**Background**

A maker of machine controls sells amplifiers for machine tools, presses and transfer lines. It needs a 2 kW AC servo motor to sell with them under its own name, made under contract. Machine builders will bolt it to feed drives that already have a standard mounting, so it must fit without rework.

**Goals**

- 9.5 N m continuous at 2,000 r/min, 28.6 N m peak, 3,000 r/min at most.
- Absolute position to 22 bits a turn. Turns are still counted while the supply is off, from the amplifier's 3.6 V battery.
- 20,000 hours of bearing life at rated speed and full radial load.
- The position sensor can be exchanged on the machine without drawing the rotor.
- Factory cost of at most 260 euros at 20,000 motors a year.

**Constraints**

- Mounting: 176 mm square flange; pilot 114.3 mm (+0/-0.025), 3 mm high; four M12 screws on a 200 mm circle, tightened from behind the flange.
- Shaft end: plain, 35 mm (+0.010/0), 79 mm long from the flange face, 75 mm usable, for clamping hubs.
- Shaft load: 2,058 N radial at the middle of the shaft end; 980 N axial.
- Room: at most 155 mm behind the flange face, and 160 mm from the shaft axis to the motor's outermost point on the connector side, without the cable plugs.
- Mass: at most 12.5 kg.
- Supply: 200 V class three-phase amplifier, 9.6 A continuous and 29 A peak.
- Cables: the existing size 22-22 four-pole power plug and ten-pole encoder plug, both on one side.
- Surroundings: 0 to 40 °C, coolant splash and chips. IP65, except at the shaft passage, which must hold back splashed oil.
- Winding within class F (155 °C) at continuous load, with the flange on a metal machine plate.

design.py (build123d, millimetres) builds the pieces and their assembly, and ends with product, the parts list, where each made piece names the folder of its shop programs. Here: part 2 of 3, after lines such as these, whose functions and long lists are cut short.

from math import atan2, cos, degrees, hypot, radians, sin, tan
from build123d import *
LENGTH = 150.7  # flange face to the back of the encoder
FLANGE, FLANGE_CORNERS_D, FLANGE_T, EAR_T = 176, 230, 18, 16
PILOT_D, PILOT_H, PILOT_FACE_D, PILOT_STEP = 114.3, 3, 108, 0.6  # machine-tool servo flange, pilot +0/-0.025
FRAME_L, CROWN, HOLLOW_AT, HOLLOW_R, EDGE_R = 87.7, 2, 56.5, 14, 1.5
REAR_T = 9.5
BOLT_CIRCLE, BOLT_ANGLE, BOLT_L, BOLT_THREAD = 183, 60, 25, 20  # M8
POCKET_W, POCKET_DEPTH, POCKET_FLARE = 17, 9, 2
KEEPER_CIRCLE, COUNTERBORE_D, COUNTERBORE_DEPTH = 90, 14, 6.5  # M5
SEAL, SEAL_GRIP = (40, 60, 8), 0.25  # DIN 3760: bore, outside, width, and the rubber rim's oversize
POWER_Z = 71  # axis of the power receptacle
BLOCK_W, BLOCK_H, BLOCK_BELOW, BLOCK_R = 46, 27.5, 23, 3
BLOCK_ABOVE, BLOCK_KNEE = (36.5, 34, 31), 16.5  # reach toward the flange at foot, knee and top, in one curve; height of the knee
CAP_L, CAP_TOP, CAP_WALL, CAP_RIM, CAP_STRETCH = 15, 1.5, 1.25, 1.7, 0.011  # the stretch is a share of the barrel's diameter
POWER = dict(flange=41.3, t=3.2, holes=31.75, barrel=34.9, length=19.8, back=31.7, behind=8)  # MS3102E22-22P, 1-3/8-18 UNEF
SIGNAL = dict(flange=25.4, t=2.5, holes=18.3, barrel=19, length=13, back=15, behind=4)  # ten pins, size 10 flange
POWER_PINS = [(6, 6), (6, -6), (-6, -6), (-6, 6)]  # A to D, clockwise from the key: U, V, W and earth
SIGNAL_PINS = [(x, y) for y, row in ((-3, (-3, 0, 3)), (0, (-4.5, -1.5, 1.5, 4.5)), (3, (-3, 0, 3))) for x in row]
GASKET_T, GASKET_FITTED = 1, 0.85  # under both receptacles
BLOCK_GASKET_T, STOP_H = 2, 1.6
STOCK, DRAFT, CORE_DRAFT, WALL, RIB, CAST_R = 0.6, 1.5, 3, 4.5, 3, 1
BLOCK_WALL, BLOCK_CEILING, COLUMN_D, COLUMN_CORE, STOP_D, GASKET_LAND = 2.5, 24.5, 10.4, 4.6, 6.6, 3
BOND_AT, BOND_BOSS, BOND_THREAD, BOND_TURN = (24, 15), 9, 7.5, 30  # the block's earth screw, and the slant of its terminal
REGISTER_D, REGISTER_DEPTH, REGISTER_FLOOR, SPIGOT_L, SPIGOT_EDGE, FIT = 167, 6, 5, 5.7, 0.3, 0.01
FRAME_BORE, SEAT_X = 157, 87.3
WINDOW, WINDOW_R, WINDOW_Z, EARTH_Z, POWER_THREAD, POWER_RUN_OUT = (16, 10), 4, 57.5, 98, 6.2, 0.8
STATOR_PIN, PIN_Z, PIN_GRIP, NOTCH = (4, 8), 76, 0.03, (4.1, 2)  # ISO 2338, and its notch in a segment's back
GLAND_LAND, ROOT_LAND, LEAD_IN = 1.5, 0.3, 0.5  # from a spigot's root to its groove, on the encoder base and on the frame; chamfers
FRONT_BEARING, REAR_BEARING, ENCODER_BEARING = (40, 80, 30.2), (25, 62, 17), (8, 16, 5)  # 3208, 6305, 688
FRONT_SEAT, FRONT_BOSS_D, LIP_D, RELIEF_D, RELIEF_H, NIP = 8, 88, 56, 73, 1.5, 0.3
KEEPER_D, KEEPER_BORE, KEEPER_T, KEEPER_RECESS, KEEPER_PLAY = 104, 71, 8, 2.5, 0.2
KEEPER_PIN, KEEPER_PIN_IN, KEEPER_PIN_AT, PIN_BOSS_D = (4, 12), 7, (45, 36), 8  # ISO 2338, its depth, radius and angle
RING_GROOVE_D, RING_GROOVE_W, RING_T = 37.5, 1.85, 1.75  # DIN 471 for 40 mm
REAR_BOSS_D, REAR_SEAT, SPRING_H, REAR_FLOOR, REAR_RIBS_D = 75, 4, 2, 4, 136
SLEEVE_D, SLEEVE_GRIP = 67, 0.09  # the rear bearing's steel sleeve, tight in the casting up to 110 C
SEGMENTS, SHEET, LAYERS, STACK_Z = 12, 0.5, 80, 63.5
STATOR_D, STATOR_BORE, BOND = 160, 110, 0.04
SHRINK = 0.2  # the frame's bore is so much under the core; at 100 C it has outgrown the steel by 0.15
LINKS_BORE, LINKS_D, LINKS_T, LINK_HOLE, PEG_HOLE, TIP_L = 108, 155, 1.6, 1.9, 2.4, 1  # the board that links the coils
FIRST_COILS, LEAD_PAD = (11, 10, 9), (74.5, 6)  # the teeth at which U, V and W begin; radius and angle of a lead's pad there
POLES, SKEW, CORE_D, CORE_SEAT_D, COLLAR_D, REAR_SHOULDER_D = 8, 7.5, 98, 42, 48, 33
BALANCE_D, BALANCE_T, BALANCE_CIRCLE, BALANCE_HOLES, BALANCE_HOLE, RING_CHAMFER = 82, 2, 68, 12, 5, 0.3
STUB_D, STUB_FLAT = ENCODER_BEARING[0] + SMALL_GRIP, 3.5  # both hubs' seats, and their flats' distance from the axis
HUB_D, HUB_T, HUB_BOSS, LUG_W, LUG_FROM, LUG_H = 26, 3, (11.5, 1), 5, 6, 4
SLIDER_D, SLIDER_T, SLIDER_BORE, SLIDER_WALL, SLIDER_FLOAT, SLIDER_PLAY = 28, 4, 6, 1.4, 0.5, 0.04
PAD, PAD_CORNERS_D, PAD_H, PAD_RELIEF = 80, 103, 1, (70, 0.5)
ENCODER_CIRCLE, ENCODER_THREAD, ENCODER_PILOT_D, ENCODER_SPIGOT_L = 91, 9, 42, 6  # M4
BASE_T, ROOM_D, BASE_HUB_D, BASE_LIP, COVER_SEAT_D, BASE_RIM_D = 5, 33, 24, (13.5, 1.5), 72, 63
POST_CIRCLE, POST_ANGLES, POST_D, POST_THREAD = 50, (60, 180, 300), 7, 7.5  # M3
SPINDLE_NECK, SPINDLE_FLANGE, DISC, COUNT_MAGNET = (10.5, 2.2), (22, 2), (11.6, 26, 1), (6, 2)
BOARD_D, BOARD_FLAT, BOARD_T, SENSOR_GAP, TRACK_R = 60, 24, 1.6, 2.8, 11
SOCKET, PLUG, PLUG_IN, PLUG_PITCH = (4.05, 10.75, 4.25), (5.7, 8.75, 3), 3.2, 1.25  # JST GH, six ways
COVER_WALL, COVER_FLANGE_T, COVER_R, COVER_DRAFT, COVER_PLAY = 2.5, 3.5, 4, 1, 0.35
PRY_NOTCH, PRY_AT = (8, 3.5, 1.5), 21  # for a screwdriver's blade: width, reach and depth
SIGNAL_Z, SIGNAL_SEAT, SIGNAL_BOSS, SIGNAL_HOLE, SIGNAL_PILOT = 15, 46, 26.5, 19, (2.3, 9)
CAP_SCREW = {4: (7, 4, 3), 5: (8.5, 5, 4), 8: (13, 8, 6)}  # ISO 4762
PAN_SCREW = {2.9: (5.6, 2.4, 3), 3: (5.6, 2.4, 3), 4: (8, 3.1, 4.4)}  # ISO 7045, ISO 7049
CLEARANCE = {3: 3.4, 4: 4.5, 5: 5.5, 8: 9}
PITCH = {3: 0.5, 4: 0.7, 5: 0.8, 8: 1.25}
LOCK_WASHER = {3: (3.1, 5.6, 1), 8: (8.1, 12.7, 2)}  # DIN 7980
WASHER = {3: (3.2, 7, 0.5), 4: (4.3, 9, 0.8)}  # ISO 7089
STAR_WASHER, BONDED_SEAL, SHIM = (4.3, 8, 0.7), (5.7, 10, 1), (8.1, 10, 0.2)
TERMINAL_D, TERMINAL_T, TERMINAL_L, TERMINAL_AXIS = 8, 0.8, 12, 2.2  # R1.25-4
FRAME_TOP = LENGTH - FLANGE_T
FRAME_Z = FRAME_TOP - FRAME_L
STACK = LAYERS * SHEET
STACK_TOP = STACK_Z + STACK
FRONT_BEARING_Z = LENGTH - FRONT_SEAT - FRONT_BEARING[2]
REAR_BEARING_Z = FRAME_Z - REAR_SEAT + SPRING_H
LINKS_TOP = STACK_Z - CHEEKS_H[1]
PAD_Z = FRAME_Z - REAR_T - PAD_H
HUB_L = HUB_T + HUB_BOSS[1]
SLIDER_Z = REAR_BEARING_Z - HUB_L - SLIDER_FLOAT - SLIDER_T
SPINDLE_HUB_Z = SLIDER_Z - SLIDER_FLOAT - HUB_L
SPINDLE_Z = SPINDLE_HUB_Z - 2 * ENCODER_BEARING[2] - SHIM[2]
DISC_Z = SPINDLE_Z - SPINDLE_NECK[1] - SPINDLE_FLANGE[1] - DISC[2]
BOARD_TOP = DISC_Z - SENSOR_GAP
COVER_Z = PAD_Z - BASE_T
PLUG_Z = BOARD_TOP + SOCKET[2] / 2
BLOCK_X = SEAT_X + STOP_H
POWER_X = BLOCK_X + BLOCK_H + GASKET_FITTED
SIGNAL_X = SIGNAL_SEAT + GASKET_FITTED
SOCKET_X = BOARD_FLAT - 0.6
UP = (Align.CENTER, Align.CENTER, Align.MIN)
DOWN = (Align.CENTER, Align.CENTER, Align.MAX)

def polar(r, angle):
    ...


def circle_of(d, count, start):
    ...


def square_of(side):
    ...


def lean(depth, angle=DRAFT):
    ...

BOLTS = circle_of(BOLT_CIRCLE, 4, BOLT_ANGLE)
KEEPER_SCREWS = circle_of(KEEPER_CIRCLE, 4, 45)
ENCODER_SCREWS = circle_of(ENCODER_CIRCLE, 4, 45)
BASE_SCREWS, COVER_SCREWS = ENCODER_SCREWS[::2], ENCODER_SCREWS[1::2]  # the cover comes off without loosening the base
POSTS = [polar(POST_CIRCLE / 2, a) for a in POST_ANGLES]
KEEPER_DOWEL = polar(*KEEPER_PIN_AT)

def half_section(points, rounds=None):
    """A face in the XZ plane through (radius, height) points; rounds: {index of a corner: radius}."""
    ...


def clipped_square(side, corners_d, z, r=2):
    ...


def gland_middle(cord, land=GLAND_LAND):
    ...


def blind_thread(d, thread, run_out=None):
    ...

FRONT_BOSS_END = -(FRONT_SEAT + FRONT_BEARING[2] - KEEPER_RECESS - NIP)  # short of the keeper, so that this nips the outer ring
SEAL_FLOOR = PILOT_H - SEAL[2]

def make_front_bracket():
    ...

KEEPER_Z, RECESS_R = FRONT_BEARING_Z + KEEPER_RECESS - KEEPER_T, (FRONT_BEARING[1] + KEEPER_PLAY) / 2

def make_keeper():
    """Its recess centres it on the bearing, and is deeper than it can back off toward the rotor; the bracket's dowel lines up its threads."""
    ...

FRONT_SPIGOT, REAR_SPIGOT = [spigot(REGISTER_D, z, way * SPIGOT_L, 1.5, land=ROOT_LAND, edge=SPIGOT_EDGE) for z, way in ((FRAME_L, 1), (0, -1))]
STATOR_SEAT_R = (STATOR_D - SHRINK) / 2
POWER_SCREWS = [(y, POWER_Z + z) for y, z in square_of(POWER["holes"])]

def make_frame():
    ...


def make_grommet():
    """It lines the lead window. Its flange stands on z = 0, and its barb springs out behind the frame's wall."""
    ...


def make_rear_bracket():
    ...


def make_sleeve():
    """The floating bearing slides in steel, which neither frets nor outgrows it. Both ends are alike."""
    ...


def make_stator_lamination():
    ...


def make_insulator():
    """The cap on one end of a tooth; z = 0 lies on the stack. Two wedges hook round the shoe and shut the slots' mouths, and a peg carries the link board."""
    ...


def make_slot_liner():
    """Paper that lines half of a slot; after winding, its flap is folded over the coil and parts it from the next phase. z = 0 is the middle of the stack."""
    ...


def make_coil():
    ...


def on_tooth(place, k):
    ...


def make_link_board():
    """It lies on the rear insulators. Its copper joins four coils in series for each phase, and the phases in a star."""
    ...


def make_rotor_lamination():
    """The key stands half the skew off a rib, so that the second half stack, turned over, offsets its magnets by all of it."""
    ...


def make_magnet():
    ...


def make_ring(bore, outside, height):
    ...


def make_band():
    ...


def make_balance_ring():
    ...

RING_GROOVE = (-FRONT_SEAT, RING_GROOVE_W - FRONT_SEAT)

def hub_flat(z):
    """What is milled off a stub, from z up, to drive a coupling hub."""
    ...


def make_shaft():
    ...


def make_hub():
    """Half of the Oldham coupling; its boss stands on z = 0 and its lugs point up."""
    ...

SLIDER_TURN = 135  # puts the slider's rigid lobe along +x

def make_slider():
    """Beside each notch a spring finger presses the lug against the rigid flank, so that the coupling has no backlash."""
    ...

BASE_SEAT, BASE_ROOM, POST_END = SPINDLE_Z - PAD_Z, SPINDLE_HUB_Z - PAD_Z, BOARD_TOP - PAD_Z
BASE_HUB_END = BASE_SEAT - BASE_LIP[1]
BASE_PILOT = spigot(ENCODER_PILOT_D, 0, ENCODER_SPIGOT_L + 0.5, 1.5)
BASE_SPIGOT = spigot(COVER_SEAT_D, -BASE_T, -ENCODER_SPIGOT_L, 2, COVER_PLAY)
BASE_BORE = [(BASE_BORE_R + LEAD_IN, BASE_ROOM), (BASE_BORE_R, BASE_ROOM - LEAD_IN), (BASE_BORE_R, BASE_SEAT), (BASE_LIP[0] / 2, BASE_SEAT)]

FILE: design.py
def base_casting():
    """As it leaves the die, which parts at the face toward the motor."""
    top, rim, hub = BASE_PILOT[-1][1] + STOCK, BASE_SPIGOT[-1][1] - STOCK, ENCODER_BEARING[1] / 2 - STOCK
    with BuildPart() as casting:
        extrude(clipped_square(PAD, PAD_CORNERS_D, STOCK), -BASE_T - 2 * STOCK, taper=2)
        Cone(ENCODER_PILOT_D / 2 + STOCK + lean(top, CORE_DRAFT), ENCODER_PILOT_D / 2 + STOCK, top, align=UP)
        slope, floor = lean(ENCODER_SPIGOT_L, 4), -BASE_T - STOCK
        revolve(half_section([(0, -BASE_T), (COVER_SEAT_D / 2 + STOCK + slope, -BASE_T), (COVER_SEAT_D / 2 + STOCK, rim), (BASE_RIM_D / 2 + slope, rim), (BASE_RIM_D / 2 - slope, floor),
                              (ROOM_D / 2 + RIB, floor), (ROOM_D / 2 + RIB - 2, BASE_ROOM - REAR_FLOOR), (BASE_HUB_D / 2, BASE_ROOM - REAR_FLOOR), (BASE_HUB_D / 2 - slope, BASE_HUB_END),
                              (0, BASE_HUB_END)], dict.fromkeys((4, 5, 7), CAST_R)), Axis.Z)
        with Locations(*[(x, y, -BASE_T) for x, y in POSTS]):
            Cone(POST_D / 2, POST_D / 2 + lean(-BASE_T - POST_END, 2), -BASE_T - POST_END + STOCK, align=DOWN)
        revolve(half_section([(0, top), (ROOM_D / 2, top), (ROOM_D / 2 - lean(top - BASE_ROOM, 4), BASE_ROOM), (hub, BASE_ROOM), (hub - lean(10, 3), BASE_SEAT + STOCK),
                              (BASE_LIP[0] / 2 - STOCK, BASE_SEAT + STOCK), (BASE_LIP[0] / 2 - STOCK - 0.2, BASE_HUB_END), (0, BASE_HUB_END)], {2: 1}), Axis.Z, mode=Mode.SUBTRACT)
    return casting.part


def make_encoder_base():
    out, top, inside = PAD_CORNERS_D / 2 + 5, BASE_PILOT[-1][1], BASE_RIM_D / 2 - 1
    turned = [(BASE_BORE[0][0], top), *BASE_PILOT[::-1], (out, 0), (out, -BASE_T), *BASE_SPIGOT, (inside, BASE_SPIGOT[-1][1]), (inside, POST_END),
              (BASE_LIP[0] / 2, POST_END), *BASE_BORE[::-1]]
    with BuildPart() as base:
        add(base_casting())
        revolve(half_section(turned), Axis.Z, mode=Mode.INTERSECT)
        with Locations(*ENCODER_SCREWS):
            Hole(CLEARANCE[4] / 2)
        with Locations(*[Pos(x, y, POST_END) * Rot(X=180) for x, y in POSTS]):
            add(blind_thread(3, POST_THREAD), mode=Mode.SUBTRACT)
    return base.part


# Encoder spindle: origin in the shoulder under its bearings
SPINDLE_TOP = 2 * ENCODER_BEARING[2] + SHIM[2] + HUB_L
DISC_SEAT = -SPINDLE_NECK[1] - SPINDLE_FLANGE[1]
SPINDLE_NOSE = DISC_SEAT - DISC[2]
SPINDLE_STEM = [(STUB_D / 2 - 0.3, SPINDLE_TOP), (STUB_D / 2, SPINDLE_TOP - 0.3), (STUB_D / 2, 0), (SPINDLE_NECK[0] / 2, 0), (SPINDLE_NECK[0] / 2, -SPINDLE_NECK[1]),
                (SPINDLE_FLANGE[0] / 2, -SPINDLE_NECK[1]), (SPINDLE_FLANGE[0] / 2, DISC_SEAT)]
SPINDLE_FACE = [((DISC[0] - BOND) / 2 - 0.3, SPINDLE_NOSE), ((DISC[0] - BOND) / 2, SPINDLE_NOSE + 0.3), ((DISC[0] - BOND) / 2, DISC_SEAT)]
MAGNET_POCKET_D = COUNT_MAGNET[0] + 0.1


def make_spindle():
    with BuildPart() as spindle:
        revolve(half_section([(0, SPINDLE_TOP), *SPINDLE_STEM, *SPINDLE_FACE[::-1], (0, SPINDLE_NOSE)]), Axis.Z)
        with Locations((0, 0, SPINDLE_NOSE)):
            Cylinder(MAGNET_POCKET_D / 2, COUNT_MAGNET[1], align=UP, mode=Mode.SUBTRACT)
        add(hub_flat(SPINDLE_TOP - HUB_L), mode=Mode.SUBTRACT)
    return spindle.part


def make_board():
    with BuildPart() as board:
        with BuildSketch():
            Circle(BOARD_D / 2)
            split(bisect_by=Plane.YZ.offset(BOARD_FLAT), keep=Keep.BOTTOM)
            with Locations(*POSTS):
                Circle(3.2 / 2, mode=Mode.SUBTRACT)
        extrude(amount=BOARD_T)
    return board.part


SIGNAL_PLANE = Plane(origin=(SIGNAL_SEAT, 0, SIGNAL_Z), x_dir=(0, 1, 0), z_dir=(1, 0, 0))


def cover_bores():
    """What the side core forms: the receptacle's hole and the pilot holes of its screws."""
    with BuildPart(SIGNAL_PLANE) as bores:
        deep = SIGNAL_SEAT - COVER_SEAT_D / 2 + 3
        Cone(SIGNAL_HOLE / 2 - lean(deep, 1), SIGNAL_HOLE / 2, deep, align=DOWN)
        with Locations(*square_of(SIGNAL["holes"])):
            Cone(SIGNAL_PILOT[0] / 2 - lean(SIGNAL_PILOT[1], 0.6), SIGNAL_PILOT[0] / 2, SIGNAL_PILOT[1], align=DOWN)
    return bores.part


def cover_room():
    r = COVER_SEAT_D / 2 + lean(2, COVER_DRAFT)
    with BuildPart() as room:
        revolve(half_section([(0, COVER_WALL), (r - lean(COVER_Z - COVER_WALL, COVER_DRAFT), COVER_WALL), (r - lean(1, COVER_DRAFT), COVER_Z - 1), (r + LEAD_IN, COVER_Z), (0, COVER_Z)],
                             {1: COVER_R - COVER_WALL}), Axis.Z)
        with BuildSketch(Plane.XY.offset(COVER_Z)):  # keeps the wall even over the receptacle
            with Locations(((SIGNAL_SEAT + r) / 2, 0)):
                RectangleRounded(SIGNAL_SEAT - r - 2 * COVER_WALL, SIGNAL_BOSS - 2 * COVER_WALL, 1)
        extrude(amount=-COVER_WALL, taper=2)
        with BuildSketch(Plane.XY.offset(COVER_Z)):  # pry notches, outside the seal and beside the cover's own screws
            with Locations((-PRY_AT, PAD / 2), (PRY_AT, -PAD / 2)):
                RectangleRounded(PRY_NOTCH[0], 2 * PRY_NOTCH[1], 1)
        extrude(amount=-PRY_NOTCH[2], taper=5)
    return room.part


def make_encoder_cover():
    """Origin on the floor, in the middle of its closed end."""
    r = COVER_SEAT_D / 2 + COVER_WALL
    with BuildPart() as cover:
        revolve(half_section([(0, 0), (r - lean(COVER_Z, COVER_DRAFT), 0), (r, COVER_Z), (0, COVER_Z)], {1: COVER_R}), Axis.Z)
        extrude(clipped_square(PAD, PAD_CORNERS_D, COVER_Z), -COVER_FLANGE_T, taper=2)
        with BuildSketch(Plane.XY.offset(COVER_Z)):
            with Locations((SIGNAL_SEAT - 5, 0)):
                Rectangle(20, SIGNAL_BOSS + 1)
        extrude(amount=SIGNAL_Z - SIGNAL_BOSS / 2 - COVER_Z, taper=COVER_DRAFT)
        split(bisect_by=SIGNAL_PLANE, keep=Keep.BOTTOM)
        add(cover_room(), mode=Mode.SUBTRACT)
        add(cover_bores(), mode=Mode.SUBTRACT)
        for places, d in ((COVER_SCREWS, CLEARANCE[4]), (BASE_SCREWS, CAP_SCREW[4][0] + 1)):
            with Locations(*[(x, y, COVER_Z) for x, y in places]):
                Cone(d / 2 + lean(COVER_FLANGE_T, 1), d / 2, COVER_FLANGE_T, align=DOWN, mode=Mode.SUBTRACT)
    return cover.part


# Connector side: origins on the receptacle's axis, z outward, y toward the flange

def block_section(z, above, inset=0.0):
    side = lean(z, 2.5) + inset
    with BuildSketch(Plane.XY.offset(z)) as sketch:
        with Locations((0, (above - inset - BLOCK_BELOW + side) / 2)):
            RectangleRounded(BLOCK_W - 2 * side, above - inset + BLOCK_BELOW - side, max(BLOCK_R - inset, 1))
    return sketch.sketch


def block_room():
    foot, knee, top = BLOCK_ABOVE
    with BuildPart() as room:  # with a column round each screw and the boss of the earth screw
        loft([block_section(0, foot, BLOCK_WALL), block_section(BLOCK_KNEE, knee, BLOCK_WALL), block_section(BLOCK_CEILING, top + 1, BLOCK_WALL)])
        fillet(room.edges().group_by(Axis.Z)[-1], CAST_R)
        for y, z in square_of(POWER["holes"]):
            with BuildSketch(Plane.XY.offset(BLOCK_CEILING)):
                d = COLUMN_D + 2 * lean(BLOCK_CEILING, 2)
                with Locations((y * (1 + 10 / abs(y)), z - (10 if z < 0 else 0))):
                    RectangleRounded(d + 20, d + (20 if z < 0 else 0), d / 2 - 0.01)
            extrude(amount=-BLOCK_CEILING, taper=2, mode=Mode.SUBTRACT)
        with BuildSketch(Plane.XY.offset(BLOCK_H)):
            SlotCenterPoint((0, foot), (0, BOND_AT[0]), BOND_BOSS)
        extrude(amount=BOND_AT[1] - BLOCK_H, taper=2.5, mode=Mode.SUBTRACT)
        Cone(POWER["back"] / 2 + 0.25 + lean(BLOCK_H, 2), POWER["back"] / 2 + 0.25, BLOCK_H, align=UP)
    return room.part


def column_cores(way):
    """The pins that core the screws' holes from the top (way 1) or from the foot (way -1); they meet half way."""
    length = (BLOCK_H + STOP_H) / 2
    with BuildPart() as pins:
        with Locations(*[Pos(y, z, BLOCK_H - length) * Rot(X=90 - 90 * way) for y, z in square_of(POWER["holes"])]):
            Cone(CLEARANCE[3] / 2, COLUMN_CORE / 2, length, align=UP)
    return pins.part


def block_casting():
    foot, knee, top = BLOCK_ABOVE
    with BuildPart() as block:
        loft([block_section(0, foot), block_section(BLOCK_KNEE, knee), block_section(BLOCK_H, top)])
        fillet(block.edges().group_by(Axis.Z)[-1], 0.6)
        with Locations(*square_of(POWER["holes"])):  # stops, which set the gasket's squeeze
            Cone(STOP_D / 2 - 0.1, STOP_D / 2, STOP_H, align=DOWN)
        add([block_room(), column_cores(1), column_cores(-1)], mode=Mode.SUBTRACT)
    return block.part


def make_block():
    with BuildPart() as block:
        add(block_casting())
        with Locations(Pos(0, *BOND_AT) * Rot(X=180)):
            add(blind_thread(4, BOND_THREAD), mode=Mode.SUBTRACT)
    return block.part


def make_block_gasket():
    hole = STOP_D + 0.4
    with BuildPart() as gasket:
        with BuildSketch():
            add(block_section(0, BLOCK_ABOVE[0]))
            with Locations((0, (BLOCK_ABOVE[0] - BLOCK_BELOW) / 2)):
                RectangleRounded(POWER["holes"] - hole - 2 * GASKET_LAND, BLOCK_ABOVE[0] + BLOCK_BELOW - 2 * GASKET_LAND, 2, mode=Mode.SUBTRACT)
            with Locations(*square_of(POWER["holes"])):
                Circle(hole / 2, mode=Mode.SUBTRACT)
        extrude(amount=BLOCK_GASKET_T)
    return gasket.part


def make_receptacle_gasket(shell):
    with BuildPart() as gasket:
        with BuildSketch():
            RectangleRounded(shell["flange"], shell["flange"], 3)
            Circle(shell["back"] / 2 + 0.1, mode=Mode.SUBTRACT)
            with Locations(*square_of(shell["holes"])):
                Circle(3.2 / 2, mode=Mode.SUBTRACT)
        extrude(amount=GASKET_T)
    return gasket.part


def make_receptacle(shell, pins, pin_d):
    """Its flange stands on z = 0."""
    mouth, deep = shell["t"] + shell["length"], shell["length"] - 3
    with BuildPart() as receptacle:
        with BuildSketch():
            RectangleRounded(shell["flange"], shell["flange"], 3)
            with Locations(*square_of(shell["holes"])):
                Circle(3.2 / 2, mode=Mode.SUBTRACT)
        extrude(amount=shell["t"])
        Cylinder(shell["barrel"] / 2, mouth, align=UP)  # plain, at the size of its coupling thread
        chamfer(receptacle.edges().sort_by(Axis.Z)[-1], 0.8)
        Cylinder(shell["back"] / 2, shell["behind"], align=DOWN)
        with BuildSketch(Plane.XY.offset(mouth)):  # mouth with its key
            Circle(shell["barrel"] / 2 - 2.2)
            with Locations((0, shell["barrel"] / 2 - 2.2)):
                Rectangle(2.4, 2, mode=Mode.SUBTRACT)
        extrude(amount=-deep, mode=Mode.SUBTRACT)
        with BuildSketch(Plane.XY.offset(-shell["behind"] - pin_d - 1)):  # pins and their solder cups
            with Locations(*pins):
                Circle(pin_d / 2)
        extrude(amount=shell["behind"] + pin_d + mouth - 3)
    return receptacle.part


def cap_outline(shell, length):
    r = round(shell["barrel"] * (1 - CAP_STRETCH), 1) / 2
    slope = lean(length - CAP_TOP, 0.6)
    return [(0, 0), (r, 0), (r + slope, CAP_TOP - length), (r + CAP_WALL, CAP_TOP - length), (r + CAP_WALL + slope, 0),
            (r + CAP_WALL + CAP_RIM, 0), (r + CAP_WALL + CAP_RIM - 0.1, CAP_TOP), (0, CAP_TOP)]


def make_cap(shell, length):
    """A push-on shipping cap; z = 0 lies on the receptacle's mouth."""
    with BuildPart() as cap:
        revolve(half_section(cap_outline(shell, length), {6: 0.7}), Axis.Z)
    return cap.part


def make_power_cap():
    return make_cap(POWER, CAP_L)


def make_signal_cap():
    return make_cap(SIGNAL, CAP_L - 5)


# Standard parts

def make_cap_screw(d, length):
    head_d, head_h, key = CAP_SCREW[d]
    with BuildPart() as screw:
        Cylinder(head_d / 2, head_h, align=UP)
        chamfer(screw.edges().sort_by(Axis.Z)[-1], d / 12)
        Cylinder(d / 2, length, align=DOWN)
        chamfer(screw.edges().sort_by(Axis.Z)[0], min(0.6, d / 8))
        with BuildSketch(Plane.XY.offset(head_h)):
            RegularPolygon(key / 2, 6, major_radius=False)
        extrude(amount=-0.55 * head_h, mode=Mode.SUBTRACT)
    return screw.part


def make_pan_screw(d, length):
    head_d, head_h, recess = PAN_SCREW[d]
    with BuildPart() as screw:
        Cylinder(head_d / 2, head_h, align=UP)
        fillet(screw.edges().sort_by(Axis.Z)[-1], head_h / 2)
        Cylinder(d / 2, length, align=DOWN)
        chamfer(screw.edges().sort_by(Axis.Z)[0], d / 8)
        with BuildSketch(Plane.XY.offset(head_h)):
            Rectangle(recess, d / 4)
            Rectangle(d / 4, recess)
        extrude(amount=-0.6 * head_h, mode=Mode.SUBTRACT)
    return screw.part


def races(size):
    """Radius of the inner ring's shoulder, of the ball circle and of a ball."""
    return size[0] / 2 + 0.16 * (size[1] - size[0]), (size[0] + size[1]) / 4, 0.15 * (size[1] - size[0])


def ball_rows(size):
    """Height of each row of balls; a bearing that is wide enough has two."""
    middle, ball = size[2] / 2, races(size)[2]
    return [middle - 1.1 * ball, middle + 1.1 * ball] if size[2] > 4 * ball else [middle]


def make_inner_ring(size):
    """With its balls; their cage is left out."""
    shoulder, circle, ball = races(size)
    with BuildPart() as ring:
        add(make_ring(size[0], 2 * shoulder, size[2]))
        with Locations(*[(x, y, z) for x, y in circle_of(2 * circle, 9, 20) for z in ball_rows(size)]):
            Sphere(ball)
    return ring.part


def make_outer_ring(size):
    """With both seals."""
    shoulder, circle, ball = races(size)
    a, b, c, w, seal = shoulder + 0.25, 2 * circle - shoulder, size[1] / 2, size[2], 0.3 + size[2] / 20
    with BuildPart() as ring:
        revolve(half_section([(a, 0.3), (b, 0.3), (b, 0), (c - 0.3, 0), (c, 0.3), (c, w - 0.3), (c - 0.3, w), (b, w), (b, w - 0.3), (a, w - 0.3),
                              (a, w - seal), (b, w - seal), (b, seal), (a, seal)]), Axis.Z)
        with Locations(*[(0, 0, z) for z in ball_rows(size)]):
            Torus(circle, ball + 0.03, mode=Mode.SUBTRACT)
    return ring.part


def make_small_rings():
    """The inner ring of a 688, and its outer ring with the shields; the balls are left out."""
    (bore, outside, width), shield = ENCODER_BEARING, 0.3
    a, b, c = 11 / 2, BASE_LIP[0] / 2, outside / 2
    with BuildPart() as outer:
        revolve(half_section([(a, shield), (b, shield), (b, 0), (c, 0), (c, width), (b, width), (b, width - shield), (a, width - shield)]), Axis.Z)
    return make_ring(bore, 10.6, width), outer.part


def make_pin(d, length):
    with BuildPart() as pin:
        Cylinder(d / 2, length, align=UP)
        chamfer(pin.edges().filter_by(GeomType.CIRCLE), d / 10)
    return pin.part


def make_oil_seal():
    """Spring side out."""
    a, b, w = SEAL[0] / 2, SEAL[1] / 2, SEAL[2]
    with BuildPart() as seal:
        revolve(half_section([(a + 1, 0), (b - 0.5, 0), (b + SEAL_GRIP / 2, 0.5), (b + SEAL_GRIP / 2, w), (b - 2, w), (b - 2, 2), (a + 2.5, 2), (a + 2, 4), (a + 3.3, 4.5), (a + 3.3, w - 1),
                              (a + 1, w - 1), (a - 0.3, w - 2.5), (a + 1, 2.5)], {4: 0.6, 9: 0.8}), Axis.Z)
    return seal.part


def make_o_ring(bore, cord):
    with BuildPart() as ring:
        Torus((bore + cord) / 2, cord / 2)
    return ring.part


def make_snap_ring():
    r = RING_GROOVE_D / 2
    with BuildPart() as ring:
        with BuildSketch():
            with Locations((-1, 0)):
                Circle(r + 3.4)
            with Locations((r + 2, 0)):
                RectangleRounded(8, 14, 2.5)
            Circle(r, mode=Mode.SUBTRACT)
            with Locations((r + 3, 0)):
                Rectangle(10, 3, mode=Mode.SUBTRACT)
                with Locations((0, 4.2), (0, -4.2)):
                    Circle(1.25, mode=Mode.SUBTRACT)
        extrude(amount=RING_T)
    return ring.part


def make_wave_spring():
    return make_ring(REAR_BEARING[1] - 8, REAR_BEARING[1] - 0.5, SPRING_H)  # a plain ring of its fitted height


def make_terminal():
    """An M4 ring terminal whose barrel points along -y."""
    with BuildPart() as terminal:
        with BuildSketch():
            Circle(TERMINAL_D / 2)
            with Locations((0, -TERMINAL_L / 2)):
                Rectangle(3.6, TERMINAL_L)
            Circle(4.3 / 2, mode=Mode.SUBTRACT)
        extrude(amount=TERMINAL_T)
        with Locations((0, 2.5 - TERMINAL_L, TERMINAL_AXIS)):
            Cylinder(2, 5, rotation=(90, 0, 0))
    return terminal.part


def make_disc_magnet():
    with BuildPart() as magnet:
        Cylinder(COUNT_MAGNET[0] / 2, COUNT_MAGNET[1], align=UP)
    return magnet.part


def make_plug(grip=0.0):
    """Its nose is at x = 0; the rib on top is its key."""
    with BuildPart() as plug:
        Box(PLUG[0], PLUG[1] - grip, PLUG[2] - grip, align=(Align.MIN, Align.CENTER, Align.CENTER))
        with Locations((0, 0, PLUG[2] / 2)):
            Box(PLUG[0], 3, 0.6, align=(Align.MIN, Align.CENTER, Align.CENTER))
    return plug.part


def make_socket():
    """Its mouth is at x = 0."""
    with BuildPart() as socket:
        Box(*SOCKET, align=(Align.MAX, Align.CENTER, Align.MIN))
        with Locations((-PLUG_IN, 0, SOCKET[2] / 2)):
            add(make_plug(grip=0.06), mode=Mode.SUBTRACT)
    return socket.part


def side(x, z, y=0):
    """A place on the connector side: its z points outward, its y toward the flange."""
    return Location(Plane(origin=(x, y, z), x_dir=(0, 1, 0), z_dir=(1, 0, 0)))


def tooth(k):
    return Rot(Z=k * 360 / SEGMENTS) * Pos(X=-0.3 * SHRINK)


POWER_PLACE = side(POWER_X, POWER_Z)  # its key points to the flange
EARTH_STUDS = [side(SEAT_X, EARTH_Z), side(BLOCK_X + BOND_AT[1], POWER_Z + BOND_AT[0]) * Rot(Y=180) * Rot(Z=-BOND_TURN)]  # in the frame and in the block

# Wiring
LEAD_D, SIGNAL_D, LEAD_R, LEAD_BEND, CUP_L = 2, 0.8, 76, 7, 4.6
LEAD_PITCH, EXIT_Y, LOOP_X, EARTH_LOOPS = 2.3, 3, 94.3, (8.3, 13.5)  # the wires' spare length lies coiled in the block
FOLD_R, FOLD_X = 2.6, (0, 27)  # the encoder lead's spare length, folded under the board


def at(r, angle, z, along=0, up=0, out=0):
    """A point of a wire, and its heading: round the axis, upward and outward."""
    (rx, ry), (tx, ty) = polar(out, angle), polar(along, angle + 90)
    return ["stator", [*polar(r, angle), z], [rx + tx, ry + ty, up]]


def coiled(r, angle, x, along=1, out=0, inward=0):
    """A point of a wire in the connector block, about the receptacle's axis, and its heading: clockwise, toward the pins and toward that axis."""
    (y, z), (ty, tz), (ry, rz) = polar(r, angle), polar(along, angle - 90), polar(-inward, angle)
    return ["stator", [x, y, POWER_Z + z], [out, ty + ry, tz + rz]]


def cup(n):
    """The solder cup of pin A to D, where the receptacle's own place puts it."""
    return ["stator", list((POWER_PLACE * Pos(*POWER_PINS[n], -POWER["behind"] - CUP_L)).position), [1, 0, 0]]


def pin_angle(n):
    """Of pin A to D about the receptacle's axis, one turn on, clockwise."""
    _, (_, y, z), _ = cup(n)
    return (degrees(atan2(z - POWER_Z, y)) - 90) % 360 - 630


def into_cup(n, r):
    """The last bend of a wire that comes round at radius r."""
    _, (x, y, z), _ = cup(n)
    inward = r - hypot(y, z - POWER_Z)
    return [coiled(r - 0.6 * inward, pin_angle(n) + 40, x - 3.8 * LEAD_D, 1, 0.3, inward / 12), cup(n)]


def phase_lead(n, colour):
    """From its pad on the link board, round outside the insulators, through the grommet, and round the block to its pin."""
    (r, a), level = on_tooth(LEAD_PAD, FIRST_COILS[n]), WINDOW_Z + LEAD_PITCH * (n - 1)
    turn, loop_r = degrees((EXIT_Y - LEAD_BEND) / LEAD_R), POWER_Z - level
    return {"d": LEAD_D, "finish": colour + " rubber", "through": [
        at(r, a, LINKS_TOP - LINKS_T, up=1), at(LEAD_R, a + degrees((level - LINKS_TOP + LINKS_T) / r), level, 1), at(LEAD_R, a + 15, level, 1), at(LEAD_R, turn, level, 1),
        ["stator", [LEAD_R + LEAD_BEND, EXIT_Y, level], [1, 0, 0]], ["stator", [SEAT_X - 0.5, EXIT_Y, level], [1, 0, 0]],
        *[coiled(loop_r, angle, LOOP_X) for angle in range(-112, round(pin_angle(n)) + 125, -44)], coiled(loop_r, pin_angle(n) + 90, LOOP_X + 1.5, 1, 0.25), *into_cup(n, loop_r)]}


def earth_wires():
    """Both go to pin D: the frame's coils inside the phase leads, and the block's above them."""
    ends = [stud * Pos(0, -TERMINAL_L, TERMINAL_AXIS) for stud in EARTH_STUDS]
    frame, block = [["stator", list(end.position), list(-end.y_axis.direction)] for end in ends]
    (inner, outer), low, high = EARTH_LOOPS, ends[0].position.X, ends[1].position.X
    ways = ([frame, *[coiled(inner, -60 * k, low + 1 + 0.6 * k, 1, 0.07) for k in range(9)], *into_cup(3, inner)],
            [block, *[coiled(outer, -60 * k, high - k * k / 2, 1, -0.07 * k) for k in range(3)], *into_cup(3, outer)])
    return [{"d": LEAD_D, "finish": "green rubber", "through": way} for way in ways]


def signal_wire(n, pin, colour):
    """From the plug, folded under the board so that the cover can be laid aside, to a pin of the encoder's receptacle."""
    y, (y1, z1), x0, x1 = (n - 2.5) * PLUG_PITCH, SIGNAL_PINS[pin], SOCKET_X - PLUG_IN + PLUG[0], SIGNAL_X - SIGNAL["behind"] - 2
    way = [(x0, 0, 1, 0), (x0 + FOLD_R, 1, 0, -1), (x0, 2, -1, 0), (FOLD_X[0], 2, -1, 0), (FOLD_X[0] - FOLD_R, 3, 0, -1), (FOLD_X[0], 4, 1, 0), (FOLD_X[1], 4, 1, 0)]
    return {"d": SIGNAL_D, "finish": colour + " rubber", "through": [
        *[["stator", [x, y, PLUG_Z - down * FOLD_R], [dx, 0, dz]] for x, down, dx, dz in way], ["stator", [x1, y1, SIGNAL_Z + z1], [1, 0, 0]]]}


def copies(name, count, first=1):
    return [f"{name}-{n}" for n in range(first, first + count)]


def put(names, way, travel):
    return {"put": [names] if isinstance(names, str) else names, "from": list(way), "travel": travel}


def groove_floor(outline):
    """The tolerance of a spigot's O-ring groove."""
    (r, z0), (_, z1) = outline[2:4]
    return {"at": [0, r, (z0 + z1) / 2], "size": "h9", "ra": 1.6}


if __name__ == "__main__":
    flip = Rot(X=180)
    stator_lamination, rotor_lamination, insulator, coil = make_stator_lamination(), make_rotor_lamination(), make_insulator(), make_coil()
    magnet, balance_ring, hub = make_magnet(), make_balance_ring(), make_hub()
    bolt, keeper_screw, base_screw, cover_screw = make_cap_screw(8, BOLT_L), make_cap_screw(5, 40), make_cap_screw(4, 12), make_cap_screw(4, 16)
    power_screw, signal_screw, board_screw = make_pan_screw(3, 40), make_pan_screw(2.9, 9.5), make_pan_screw(3, 8)
    lock_washer, washer = [{d: make_ring(*size) for d, size in sizes.items()} for sizes in (LOCK_WASHER, WASHER)]
    bonded_seal, frame_o_ring, slot_liner = make_ring(*BONDED_SEAL), make_o_ring(164, 1.5), make_slot_liner()
    small_inner, small_outer = make_small_rings()
    small_bearings = [Pos(Z=SPINDLE_Z + k * (ENCODER_BEARING[2] + SHIM[2])) for k in range(2)]
    rear_half = [Pos(Z=STACK_Z + k * SHEET) for k in range(LAYERS // 2)]
    front_half = [Pos(Z=STACK_Z + (k + 1) * SHEET) * flip for k in range(LAYERS // 2, LAYERS)]
    poles = [Pos(Z=STACK_Z + row * STACK / 2) * Rot(Z=(k + 0.5) * 360 / POLES + (0.5 - row) * SKEW) for row in range(2) for k in range(POLES)]
    bolt_seat, power_front, signal_front = FRAME_Z - REAR_T - LOCK_WASHER[8][2], POWER_X + POWER["t"], SIGNAL_X + SIGNAL["t"]
    terminal, star_washer, earth_screw = make_terminal(), make_ring(*STAR_WASHER), make_pan_screw(4, 8)
    keeper_seat, cover_seat, squeeze = LENGTH + PILOT_H - COUNTERBORE_DEPTH, COVER_Z - COVER_FLANGE_T - WASHER[4][2], (GASKET_T - GASKET_FITTED) / 2

    assembly = Compound(children=[
        Pos(Z=FRAME_Z) * make_frame(),  # Frame-1
        Pos(Z=LENGTH) * make_front_bracket(),  # Front bracket-1
        Pos(Z=FRAME_Z) * make_rear_bracket(),  # Rear bracket-1
        Pos(Z=FRAME_Z - REAR_SEAT) * make_sleeve(),  # Bearing sleeve-1
        Pos(Z=KEEPER_Z) * make_keeper(),  # Bearing keeper-1
        Pos(*KEEPER_DOWEL, LENGTH + FRONT_BOSS_END + KEEPER_PIN_IN - KEEPER_PIN[1]) * make_pin(*KEEPER_PIN),  # Keeper pin-1
        *[Pos(x, y, LENGTH - POCKET_DEPTH) * bolt for x, y in BOLTS],  # Front bolt with thread lock
        *[Pos(x, y, bolt_seat) * flip * bolt for x, y in BOLTS],  # Rear bolt
        *[Pos(x, y, bolt_seat) * lock_washer[8] for x, y in BOLTS],  # Lock washer
        *[Pos(x, y, keeper_seat) * bonded_seal for x, y in KEEPER_SCREWS],  # Sealing washer
        *[Pos(x, y, keeper_seat + BONDED_SEAL[2]) * keeper_screw for x, y in KEEPER_SCREWS],  # Keeper screw with thread lock
        *[Pos(Z=z) * frame_o_ring for z in (FRAME_TOP + gland_middle(1.5, ROOT_LAND), FRAME_Z - gland_middle(1.5, ROOT_LAND))],  # Frame O-ring
        Pos(Z=LENGTH + SEAL_FLOOR) * make_oil_seal(),  # Oil seal-1
        Pos(Z=FRONT_BEARING_Z) * make_outer_ring(FRONT_BEARING),  # Front bearing outer ring-1
        Pos(Z=FRONT_BEARING_Z) * make_inner_ring(FRONT_BEARING),  # Front bearing inner ring-1
        Pos(Z=REAR_BEARING_Z) * make_outer_ring(REAR_BEARING),  # Rear bearing outer ring-1
        Pos(Z=REAR_BEARING_Z) * make_inner_ring(REAR_BEARING),  # Rear bearing inner ring-1
        Pos(Z=REAR_BEARING_Z - SPRING_H) * make_wave_spring(),  # Wave spring-1
        *[tooth(k) * Pos(Z=STACK_Z + n * SHEET) * stator_lamination for k in range(SEGMENTS) for n in range(LAYERS)],  # Stator lamination
        *[tooth(k) * Pos(Z=STACK_Z + STACK / 2) * half * slot_liner for k in range(SEGMENTS) for half in (Location(), flip)],  # Slot liner
        *[tooth(k) * end * insulator for k in range(SEGMENTS) for end in (Pos(Z=STACK_Z) * flip, Pos(Z=STACK_TOP))],  # Tooth insulator
        *[tooth(k) * Pos(Z=STACK_Z) * coil for k in range(SEGMENTS)],  # Stator coil

        Pos(Z=LINKS_TOP - LINKS_T) * make_link_board(),  # Link board-1
        side(STATOR_D / 2 - NOTCH[1], PIN_Z) * make_pin(*STATOR_PIN),  # Stator pin-1
        side(SEAT_X, WINDOW_Z) * make_grommet(),  # Lead grommet-1
        Pos(Z=LENGTH) * make_shaft(),  # Shaft-1
        Pos(Z=LENGTH + RING_GROOVE[0]) * make_snap_ring(),  # Snap ring-1
        *[place * rotor_lamination for place in rear_half + front_half],  # Rotor lamination
        *[Pos(Z=z) * balance_ring for z in (STACK_TOP, STACK_Z - BALANCE_T)],  # Balance ring
        *[place * magnet for place in poles],  # Rotor magnet
        Pos(Z=STACK_Z) * make_band(),  # Magnet band-1
        Pos(Z=REAR_BEARING_Z) * flip * hub,  # Coupling hub-1
        Pos(Z=SPINDLE_HUB_Z) * Rot(Z=90) * hub,  # Coupling hub-2
        Pos(Z=SLIDER_Z) * Rot(Z=-SLIDER_TURN) * make_slider(),  # Coupling slider-1
        Pos(Z=PAD_Z) * make_encoder_base(),  # Encoder base-1
        *[Pos(x, y, COVER_Z) * flip * base_screw for x, y in BASE_SCREWS],  # Base screw with thread lock
        Pos(Z=PAD_Z + gland_middle(1.5)) * make_o_ring(39.5, 1.5),  # Pilot O-ring-1
        Pos(Z=COVER_Z - gland_middle(2)) * make_o_ring(68.5, 2),  # Cover O-ring-1
        *[place * small_outer for place in small_bearings],  # Encoder bearing outer ring
        *[place * small_inner for place in small_bearings],  # Encoder bearing inner ring
        Pos(Z=SPINDLE_Z + ENCODER_BEARING[2]) * make_ring(*SHIM),  # Encoder shim-1
        Pos(Z=SPINDLE_Z) * Rot(Z=90) * make_spindle(),  # Encoder spindle-1
        Pos(Z=DISC_Z) * make_ring(*DISC),  # Encoder disc-1
        Pos(Z=DISC_Z) * make_disc_magnet(),  # Turn counting magnet-1
        Pos(Z=BOARD_TOP - BOARD_T) * make_board(),  # Encoder board-1
        Pos(SOCKET_X, 0, BOARD_TOP) * make_socket(),  # Board socket-1
        Pos(SOCKET_X - PLUG_IN, 0, PLUG_Z) * make_plug(),  # Lead plug-1
        *[Pos(x, y, BOARD_TOP - BOARD_T) * flip * board_screw for x, y in POSTS],  # Board screw with thread lock
        Location() * make_encoder_cover(),  # Encoder cover-1
        *[Pos(x, y, cover_seat) * washer[4] for x, y in COVER_SCREWS],  # Cover washer
        *[Pos(x, y, cover_seat) * flip * cover_screw for x, y in COVER_SCREWS],  # Cover screw with thread lock
        side(SIGNAL_SEAT - squeeze, SIGNAL_Z) * make_receptacle_gasket(SIGNAL),  # Signal gasket-1
        side(SIGNAL_X, SIGNAL_Z) * make_receptacle(SIGNAL, SIGNAL_PINS, 1),  # Signal receptacle-1
        *[side(signal_front, SIGNAL_Z + z, y) * signal_screw for y, z in square_of(SIGNAL["holes"])],  # Signal screw
        side(signal_front + SIGNAL["length"], SIGNAL_Z) * make_signal_cap(),  # Signal cap-1
        *[stud * terminal for stud in EARTH_STUDS],  # Earth terminal
        *[stud * Pos(Z=TERMINAL_T) * star_washer for stud in EARTH_STUDS],  # Earth washer
        *[stud * Pos(Z=TERMINAL_T + STAR_WASHER[2]) * earth_screw for stud in EARTH_STUDS],  # Earth screw
        side(SEAT_X - (BLOCK_GASKET_T - STOP_H) / 2, POWER_Z) * make_block_gasket(),  # Block gasket-1
        side(BLOCK_X, POWER_Z) * make_block(),  # Connector block-1
        side(BLOCK_X + BLOCK_H - squeeze, POWER_Z) * make_receptacle_gasket(POWER),  # Power gasket-1
        POWER_PLACE * make_receptacle(POWER, POWER_PINS, 3.6),  # Power receptacle-1
        *[side(power_front, z, y) * washer[3] for y, z in POWER_SCREWS],  # Power washer
        *[side(power_front + WASHER[3][2], z, y) * lock_washer[3] for y, z in POWER_SCREWS],  # Power lock washer
        *[side(power_front + WASHER[3][2] + LOCK_WASHER[3][2], z, y) * power_screw for y, z in POWER_SCREWS],  # Power screw
        side(power_front + POWER["length"], POWER_Z) * make_power_cap(),  # Power cap-1
    ])

    stacks = [copies("Stator lamination", LAYERS, 1 + k * LAYERS) for k in range(SEGMENTS)]
    core, magnets = copies("Rotor lamination", LAYERS), copies("Rotor magnet", 2 * POLES)
    front, rear, outward, inward = (0, 0, 1), (0, 0, -1), (1, 0, 0), (-1, 0, 0)
    # At 2058 N and 2000 r/min the 6305 bears 1690 N and lasts 22,000 h. The 3208, the largest inside the keeper's screws, bears 3750 N
    # and the wave spring's push: 15,400 h of basic life (ISO 281), of which clean grease must make 20,000 h
    bearing_3208 = {"bought": "double-row angular contact ball bearing 3208-2RS, 40 x 80 x 30.2, 30 degrees, C 47.5 kN, sealed, polyurea grease", "material": "bearing steel 100Cr6", "finish": "steel"}
    bearing_6305 = {"bought": "deep-groove ball bearing 6305-2RZ C3, 25 x 62 x 17, C 23.4 kN, non-contact seals, polyurea grease", "material": "bearing steel 100Cr6", "finish": "steel"}

    product = {
        "name": "AC servo motor, 2 kW, 176 mm flange",
        "yearly": 20000,
        "pieces": {
            "Frame": {"folder": "frame", "material": "aluminium 6063-T6", "finish": "#1c1c1e paint"},
            "Front bracket": {"folder": "front_bracket", "material": "aluminium A380", "finish": "aluminium"},  # bright where it is turned and painted black elsewhere
            "Rear bracket": {"folder": "rear_bracket", "material": "aluminium A380", "finish": "#1c1c1e paint"},
            "Bearing keeper": {"folder": "bearing_keeper", "material": "structural steel S355", "finish": "zinc steel"},
            "Bearing sleeve": {"folder": "bearing_sleeve", "material": "structural steel S355", "finish": "steel"},
            "Stator lamination": {"folder": "stator_lamination", "material": "electrical steel M400-50A", "finish": "steel"},
            "Tooth insulator": {"folder": "tooth_insulator", "material": "PPS-GF40", "finish": "#e3d6ae plastic"},
            "Stator coil": {"folder": "stator_coil", "material": "copper", "finish": "copper", "flexible": True},
            "Link board": {"folder": "link_board", "material": "FR4"},
            "Shaft": {"folder": "shaft", "material": "steel C45", "finish": "steel"},
            "Rotor lamination": {"folder": "rotor_lamination", "material": "electrical steel M400-50A", "finish": "steel"},
            "Balance ring": {"folder": "balance_ring", "material": "structural steel S355", "finish": "steel"},
            "Coupling hub": {"folder": "coupling_hub", "material": "sintered steel", "finish": "steel"},
            "Coupling slider": {"folder": "coupling_slider", "material": "PPSU", "finish": "#c9b48a plastic", "flexible": True},
            "Encoder base": {"folder": "encoder_base", "material": "aluminium A380", "finish": "aluminium"},
            "Encoder spindle": {"folder": "encoder_spindle", "material": "stainless steel 303", "finish": "stainless steel"},
            "Encoder board": {"folder": "encoder_board", "material": "FR4"},
            "Encoder cover": {"folder": "encoder_cover", "material": "PBT-GF30", "finish": "black plastic"},
            "Connector block": {"folder": "connector_block", "material": "aluminium A380", "finish": "#1c1c1e paint"},
            "Block gasket": {"folder": "block_gasket", "material": "rubber NBR", "finish": "black rubber"},
            "Lead grommet": {"folder": "lead_grommet", "material": "silicone", "finish": "black rubber"},
            "Slot liner": {"bought": "self-adhesive aramid slot paper, 0.25 x 45, class H, 8 kV", "material": "aramid paper", "finish": "#e8dfc0 plastic", "grams": 0.5},
            "Keeper pin": {"bought": "ISO2338 4x12"},
            "Stator pin": {"bought": "ISO2338 4x8"},
            "Power gasket": {"bought": "flange gasket for a size 22 receptacle, 1 mm NBR", "material": "rubber NBR", "finish": "black rubber", "grams": 1},
            "Signal gasket": {"bought": "flange gasket for a size 10 receptacle, 1 mm NBR", "material": "rubber NBR", "finish": "black rubber", "grams": 0.5},
            "Power cap": {"folder": "power_cap", "material": "LDPE", "finish": "#c8240e plastic", "flexible": True},
            "Signal cap": {"folder": "signal_cap", "material": "LDPE", "finish": "#c8240e plastic", "flexible": True},
            "Rotor magnet": {"bought": "sintered NdFeB N45UH arc magnet, 37 x 20 x 5", "material": "NdFeB", "finish": "nickel", "grams": 22.7},
            "Magnet band": {"bought": "glass-fibre banding tape with resin, 40 wide", "material": "glass-fibre epoxy", "finish": "#d9d2a0 plastic", "grams": 8},
            "Front bearing outer ring": {**bearing_3208, "grams": 285},
            "Front bearing inner ring": {**bearing_3208, "grams": 285},
            "Rear bearing outer ring": {**bearing_6305, "grams": 115},
            "Rear bearing inner ring": {**bearing_6305, "grams": 115},
            "Encoder bearing outer ring": {"bought": "BEARING 688"},
            "Encoder bearing inner ring": {"bought": "BEARING 688"},
            "Encoder shim": {"bought": "shim ring 8 x 10 x 0.2", "material": "stainless steel 304", "finish": "stainless steel", "grams": 0.04},
            "Wave spring": {"bought": "wave spring washer 54 x 61.5, free height 3.5, 150 N at 2", "material": "spring steel", "finish": "blackened steel", "grams": 3},
            "Snap ring": {"bought": "circlip DIN 471 40 x 1.75", "material": "spring steel", "finish": "blackened steel", "grams": 6, "flexible": True},
            "Oil seal": {"bought": "rotary shaft lip seal 40 x 60 x 8, NBR", "material": "rubber NBR", "finish": "black rubber", "grams": 18},
            "Frame O-ring": {"bought": "ORING 164x1.5", "material": "rubber NBR"},
            "Pilot O-ring": {"bought": "ORING 39.5x1.5", "material": "rubber NBR"},
            "Cover O-ring": {"bought": "ORING 68.5x2", "material": "rubber NBR"},  # all four O-rings are fitted with silicone-free grease
            "Encoder disc": {"bought": "reflective absolute encoder code disc 26 x 11.6 x 1, 22 bit", "material": "glass", "finish": "chrome", "grams": 1},  # centred on its track before the glue sets
            "Turn counting magnet": {"bought": "MAGNET 6x2"},  # magnetised across its diameter
            "Board socket": {"bought": "socket JST SM06B-GHS-TB, 1 A", "material": "PA9T", "finish": "white plastic", "grams": 0.3},
            "Lead plug": {"bought": "keyed plug JST GHR-06V-S, 1 A", "material": "PBT", "finish": "white plastic", "grams": 0.2},
            "Power receptacle": {"bought": "power connector MS3102E22-22P, 4 pins, 500 V 46 A", "material": "aluminium A380", "finish": "#23261f paint", "grams": 60},
            "Signal receptacle": {"bought": "encoder connector, round, 10 pins, 5 V 3 A, IP67", "material": "zinc", "finish": "nickel", "grams": 18},
            "Earth terminal": {"bought": "crimp ring terminal M4, 1.25 mm2", "material": "copper", "finish": "tin", "grams": 1},
            "Earth washer": {"bought": "toothed lock washer DIN 6798 A 4.3", "material": "spring steel", "finish": "zinc steel", "grams": 0.2},
            "Earth screw": {"bought": "ISO7045 M4x8"},
            "Front bolt with thread lock": {"bought": "ISO4762 M8x25", "finish": "blackened steel"},  # 20 N m, as the rear ones
            "Rear bolt": {"bought": "ISO4762 M8x25", "finish": "blackened steel"},
            "Lock washer": {"bought": "spring lock washer DIN 7980 M8", "material": "spring steel", "finish": "blackened steel", "grams": 1},
            "Keeper screw with thread lock": {"bought": "ISO4762 M5x40", "finish": "blackened steel"},  # 2.5 N m
            "Sealing washer": {"bought": "bonded seal M5, 5.7 x 10 x 1, steel with an NBR lip", "material": "steel DC01", "finish": "blackened steel", "grams": 0.3},
            "Base screw with thread lock": {"bought": "ISO4762 M4x12", "finish": "blackened steel"},
            "Cover screw with thread lock": {"bought": "ISO4762 M4x16", "finish": "blackened steel"},  # 0.5 N m, for the plastic under it
            "Cover washer": {"bought": "ISO7089 M4", "finish": "blackened steel"},
            "Power screw": {"bought": "long pan head screw DIN 7985 M3 x 40", "material": "bolt steel 23MnB4", "finish": "blackened steel", "grams": 2.2,
                            "threads": [{"male": True, "d": 3, "pitch": PITCH[3], "from": [0, 0, 0], "to": [0, 0, -40]}]},  # 0.6 N m
            "Power washer": {"bought": "ISO7089 M3", "finish": "blackened steel"},
            "Power lock washer": {"bought": "spring lock washer DIN 7980 M3", "material": "spring steel", "finish": "blackened steel", "grams": 0.1},
            "Board screw with thread lock": {"bought": "ISO7045 M3x8"},
            "Signal screw": {"bought": "TAPPING 2.9x9.5"},
        },
        "bodies": {
            "stator": ["Frame-1"],
            "rotor": ["Shaft-1", "Snap ring-1", *core, *copies("Balance ring", 2), *magnets, "Magnet band-1", "Front bearing inner ring-1", "Rear bearing inner ring-1",
                      "Coupling hub-1", "Coupling slider-1"],  # the slider floats between both hubs, and the balls roll between their rings
            "encoder": ["Encoder spindle-1", "Coupling hub-2", *copies("Encoder bearing inner ring", 2), "Encoder shim-1", "Encoder disc-1", "Turn counting magnet-1"],
        },
        "joins": [
            *[[a, b, "glue"] for stack in [*stacks, core] for a, b in zip(stack, stack[1:])],  # the strip's bonding varnish, baked
            *[[a[LAYERS // 2], b[LAYERS // 2], "weld"] for a, b in zip(stacks, stacks[1:] + stacks[:1])],
            *[[stack[LAYERS // 2], "Frame-1", "press"] for stack in stacks[::2]],
            ["Stator pin-1", "Frame-1", "press"], ["Lead grommet-1", "Frame-1", "snap"], ["Keeper pin-1", "Front bracket-1", "press"],
            ["Bearing sleeve-1", "Rear bracket-1", "press"],  # its bore is finished once it is in
            *[[name, "Link board-1", "solder"] for name in copies("Stator coil", SEGMENTS)],
            *[[f"Slot liner-{2 * k + 1 + half}", stack[LAYERS // 2], "glue"] for k, stack in enumerate(stacks) for half in (0, 1)],
            *[[f"Tooth insulator-{2 * k + 1 + end}", stack[-end], "glue"] for k, stack in enumerate(stacks) for end in (0, 1)],
            *[[f"Stator coil-{k + 1}", f"Tooth insulator-{2 * k + 1 + end}", "glue"] for k in range(SEGMENTS) for end in (0, 1)],
            *[[lamination, "Shaft-1", "glue"] for lamination in core],  # their keys drive
            *[[name, core[(2 * (n // POLES) + 1) * LAYERS // 4], "glue"] for n, name in enumerate(magnets)],
            *[["Magnet band-1", name, "glue"] for name in magnets],
            *[[name, "Shaft-1", "press"] for name in (*copies("Balance ring", 2), "Front bearing inner ring-1", "Rear bearing inner ring-1")],  # warmed and shrunk on
            ["Coupling hub-1", "Shaft-1", "glue"], ["Coupling hub-2", "Encoder spindle-1", "glue"],  # retaining compound; the flats drive
            ["Snap ring-1", "Shaft-1", "snap"],
            ["Oil seal-1", "Front bracket-1", "press"],
            *[[name, "Encoder spindle-1", "press"] for name in copies("Encoder bearing inner ring", 2)],
            *[[name, "Encoder base-1", "glue"] for name in copies("Encoder bearing outer ring", 2)],  # cured under a 10 N weight, which preloads the pair
            ["Encoder disc-1", "Encoder spindle-1", "glue"], ["Turn counting magnet-1", "Encoder spindle-1", "glue"],
            ["Board socket-1", "Encoder board-1", "solder"],
            ["Lead plug-1", "Board socket-1", "press"],  # held by its own latch
            ["Power cap-1", "Power receptacle-1", "press"], ["Signal cap-1", "Signal receptacle-1", "press"],  # stretched over the barrels
        ],
        "joints": [{"name": "shaft", "type": "hinge", "on": "stator", "moves": "rotor", "at": [0, 0, LENGTH], "axis": [0, 0, 1]},
                   {"name": "encoder", "type": "hinge", "on": "stator", "moves": "encoder", "at": [0, 0, SPINDLE_Z], "axis": [0, 0, 1]}],
        "loops": [{"between": ["rotor", "encoder"], "type": "slot", "at": [0, (LUG_FROM + HUB_D / 2) / 2, SLIDER_Z + SLIDER_T / 2], "axis": [0, 0, 1], "along": [0, 1, 0]}],
        "bends": [["Coupling slider-1", "Coupling hub-2"]],
        "drives": [{"joint": "shaft", "by": ["Stator coil-1", "Rotor magnet-1"], "rated": 9.5, "peak": 28.6, "speed": 18000, "brake": False}],
        # Supply, from an amplifier in its own cabinet, which also holds safe torque off and the dynamic brake:
        #   U, V, W: 200 V class, 9.6 A rated and 29 A peak, by pins A, B, C and three 1.25 mm2 leads to the link board, which joins four coils in series each, in a star
        #   Earth: pin D, by two 1.25 mm2 wires and ring terminals to screws of their own in the frame and in the connector block
        #   Encoder: 5 V 0.15 A, a 3.6 V battery for the turn count, and an RS-485 pair, by the ten-pin receptacle and six wires to the board's socket
        # The five power wires let the receptacle be held 40 mm off the block, to be soldered and sleeved
        # Wires are soldered to the link board and pins, and crimped to terminals and plug; they only end there
        "cables": [
            *[phase_lead(n, colour) for n, colour in enumerate(("red", "white", "blue"))],
            *earth_wires(),
            *[signal_wire(n, pin, colour) for n, (pin, colour) in enumerate(((3, "red"), (7, "black"), (4, "orange"), (5, "blue"), (9, "white"), (6, "green")))],
        ],
        "order": [
            *[{"group": f"segment {k + 1}", "steps": [
                {"put": stack[:1]}, *[put(name, front, 5) for name in stack[1:]], put(copies("Slot liner", 2, 2 * k + 1), front, 50),
                put(f"Tooth insulator-{2 * k + 1}", rear, 25), put(f"Tooth insulator-{2 * k + 2}", front, 25),
                {"put": [f"Stator coil-{k + 1}"], "in_place": "wound"}]} for k, stack in enumerate(stacks)],
            # The closed ring is welded, linked, dipped and baked; the rotor is balanced, and magnetised only once the keeper is screwed up
            {"group": "wound stator", "steps": [{"put": ["@segment 1"]}, *[put(f"@segment {k + 1}", front, 80) for k in range(1, SEGMENTS)], put("Link board-1", rear, 10)]},
            {"group": "rotor", "steps": [
                {"put": ["Shaft-1"]}, put("Balance ring-1", rear, 70), *[put(name, rear, 70) for name in core[::-1]], put("Balance ring-2", rear, 30),
                put(magnets[:POLES], rear, 70), put(magnets[POLES:], front, 160), {"put": ["Magnet band-1"], "in_place": "wound"},
                put("Bearing keeper-1", front, 128), put(["Front bearing inner ring-1", "Front bearing outer ring-1"], front, 122), put("Snap ring-1", front, 90),
                put(["Rear bearing inner ring-1", "Rear bearing outer ring-1"], rear, 25), put("Coupling hub-1", rear, 10)]},
            {"group": "drive end", "steps": [
                {"put": ["Front bracket-1"]}, put("Keeper pin-1", rear, 15), put("@rotor", rear, 123), put(copies("Sealing washer", 4), front, 10), put(copies("Keeper screw with thread lock", 4), front, 50)]},
            {"group": "rear end", "steps": [{"put": ["Rear bracket-1"]}, put("Bearing sleeve-1", front, 25), put("Wave spring-1", front, 25)]},  # grease keeps the spring in
            {"group": "spindle", "steps": [{"put": ["Encoder spindle-1"]}, put("Encoder disc-1", rear, 5), put("Turn counting magnet-1", rear, 5)]},
            {"group": "board", "steps": [{"put": ["Encoder board-1"]}, put("Board socket-1", front, 5)]},
            {"group": "encoder", "steps": [
                {"put": ["Encoder base-1"]}, put(["Encoder bearing inner ring-1", "Encoder bearing outer ring-1"], front, 25), put("@spindle", rear, 30),
                put("Encoder shim-1", front, 20), put(["Encoder bearing inner ring-2", "Encoder bearing outer ring-2"], front, 25),
                put("Coupling hub-2", front, 15), put("Coupling slider-1", front, 10), put("@board", rear, 10), put(copies("Board screw with thread lock", 3), rear, 12),
                put("Pilot O-ring-1", front, 10), put("Cover O-ring-1", rear, 20)]},
            {"group": "cover", "steps": [
                {"put": ["Encoder cover-1"]}, put("Signal gasket-1", outward, 10), put("Signal receptacle-1", outward, 15), put(copies("Signal screw", 4), outward, 25)]},
            {"group": "block", "steps": [{"put": ["Connector block-1"]}, *[put(f"Earth {name}-2", inward, 30) for name in ("terminal", "washer", "screw")]]},
            # A fixture keys the ring by a notch as it drops into the hot frame, whose spigots are then skimmed true; a guide keeps the rotor off the teeth
            {"put": ["Frame-1"]}, put("@wound stator", front, 103), put("Stator pin-1", outward, 15), put("Lead grommet-1", outward, 15),
            put("Frame O-ring-1", front, 10), put("Frame O-ring-2", rear, 10), put("@drive end", front, 113), put(copies("Front bolt with thread lock", 4), front, 40),
            put("@rear end", rear, 30), put(copies("Lock washer", 4), rear, 10), put(copies("Rear bolt", 4), rear, 30), put("Oil seal-1", front, 90),
            put("Earth terminal-1", outward, 10), put("Earth washer-1", outward, 10), put("Earth screw-1", outward, 15),
            put("Block gasket-1", outward, 10), put("@block", outward, 10), put("Power gasket-1", outward, 10), put("Power receptacle-1", outward, 20),
            put(copies("Power washer", 4), outward, 30), put(copies("Power lock washer", 4), outward, 30), put(copies("Power screw", 4), outward, 65),
            # The plug hangs on the cover's lead, and goes in while the cover lies aside
            put("@encoder", rear, 20), put(copies("Base screw with thread lock", 2), rear, 35), put("Lead plug-1", outward, 80),
            put("@cover", rear, 30), put(copies("Cover washer", 2), rear, 30), put(copies("Cover screw with thread lock", 2), rear, 45),
            put("Power cap-1", outward, 20), put("Signal cap-1", outward, 40),
        ],
        "show": [{"move": {"shaft": 90}, "seconds": 1}, {"move": {"shaft": -90}, "seconds": 1}, {"move": {"shaft": 1080}, "seconds": 3, "steady": True}, {"move": {"shaft": 720}, "seconds": 1}],
        "tolerances": {
            "Front bracket": {"general": "ISO 2768-mK", "datums": [[0, FLANGE / 2 - 10, 0], [PILOT_D / 2, 0, 1]], "features": [
                {"at": [PILOT_D / 2, 0, 1], "size": [-0.025, 0], "ra": 1.6},
                {"at": [FRONT_BEARING[1] / 2, 0, -FRONT_SEAT - 5], "size": [-0.018, 0.004], "position": 0.02, "ra": 0.8},  # K6
                {"at": [FRONT_BEARING[1] / 2 - 1, 0, -FRONT_SEAT], "place": 0.03}, {"at": [FRONT_BEARING[1] / 2 + 2, 0, FRONT_BOSS_END], "place": 0.03},
                {"at": [SEAL[1] / 2, 0, SEAL_FLOOR / 2], "size": "H8", "position": 0.1, "ra": 1.6},
                {"at": [*KEEPER_DOWEL, FRONT_BOSS_END + 3], "size": "H7", "position": 0.1},
                {"at": [REGISTER_D / 2, 0, REGISTER_DEPTH / 2 - FLANGE_T], "size": "H6", "position": 0.02}]},
            "Bearing keeper": {"general": "ISO 2768-mK", "datums": [[KEEPER_D / 2 - 4, 0, KEEPER_T], [RECESS_R, 0, KEEPER_T - 1]], "features": [
                {"at": [RECESS_R, 0, KEEPER_T - 1], "size": "H9"}, {"at": [KEEPER_BORE / 2 + 2, 0, KEEPER_T - KEEPER_RECESS], "place": 0.05}]},
            "Frame": {"general": "ISO 2768-mK", "datums": [[0, FLANGE / 2 - 2, FRAME_L], [0, STATOR_SEAT_R, FRAME_L / 2]], "features": [
                {"at": [0, STATOR_SEAT_R, FRAME_L / 2], "size": "JS7"},
                *[{"at": [0, (REGISTER_D - FIT) / 2, z + way * (SPIGOT_L - 2)], "size": "js6", "position": 0.03} for z, way in ((FRAME_L, 1), (0, -1))],
                *[groove_floor(outline) for outline in (FRONT_SPIGOT, REAR_SPIGOT)]]},
            "Rear bracket": {"general": "ISO 2768-mK", "datums": [[0, FLANGE / 2 - 2, 0], [REGISTER_D / 2, 0, -REGISTER_DEPTH / 2]], "features": [
                {"at": [REGISTER_D / 2, 0, -REGISTER_DEPTH / 2], "size": "H6"},
                {"at": [SLEEVE_D / 2, 0, 5], "size": "JS6", "position": 0.02}, {"at": [REAR_BEARING[1] / 2 - 2, 0, -REAR_SEAT], "place": 0.05},
                {"at": [ENCODER_PILOT_D / 2, 0, -REAR_SEAT - 3], "size": "H7", "position": 0.02, "ra": 1.6}]},
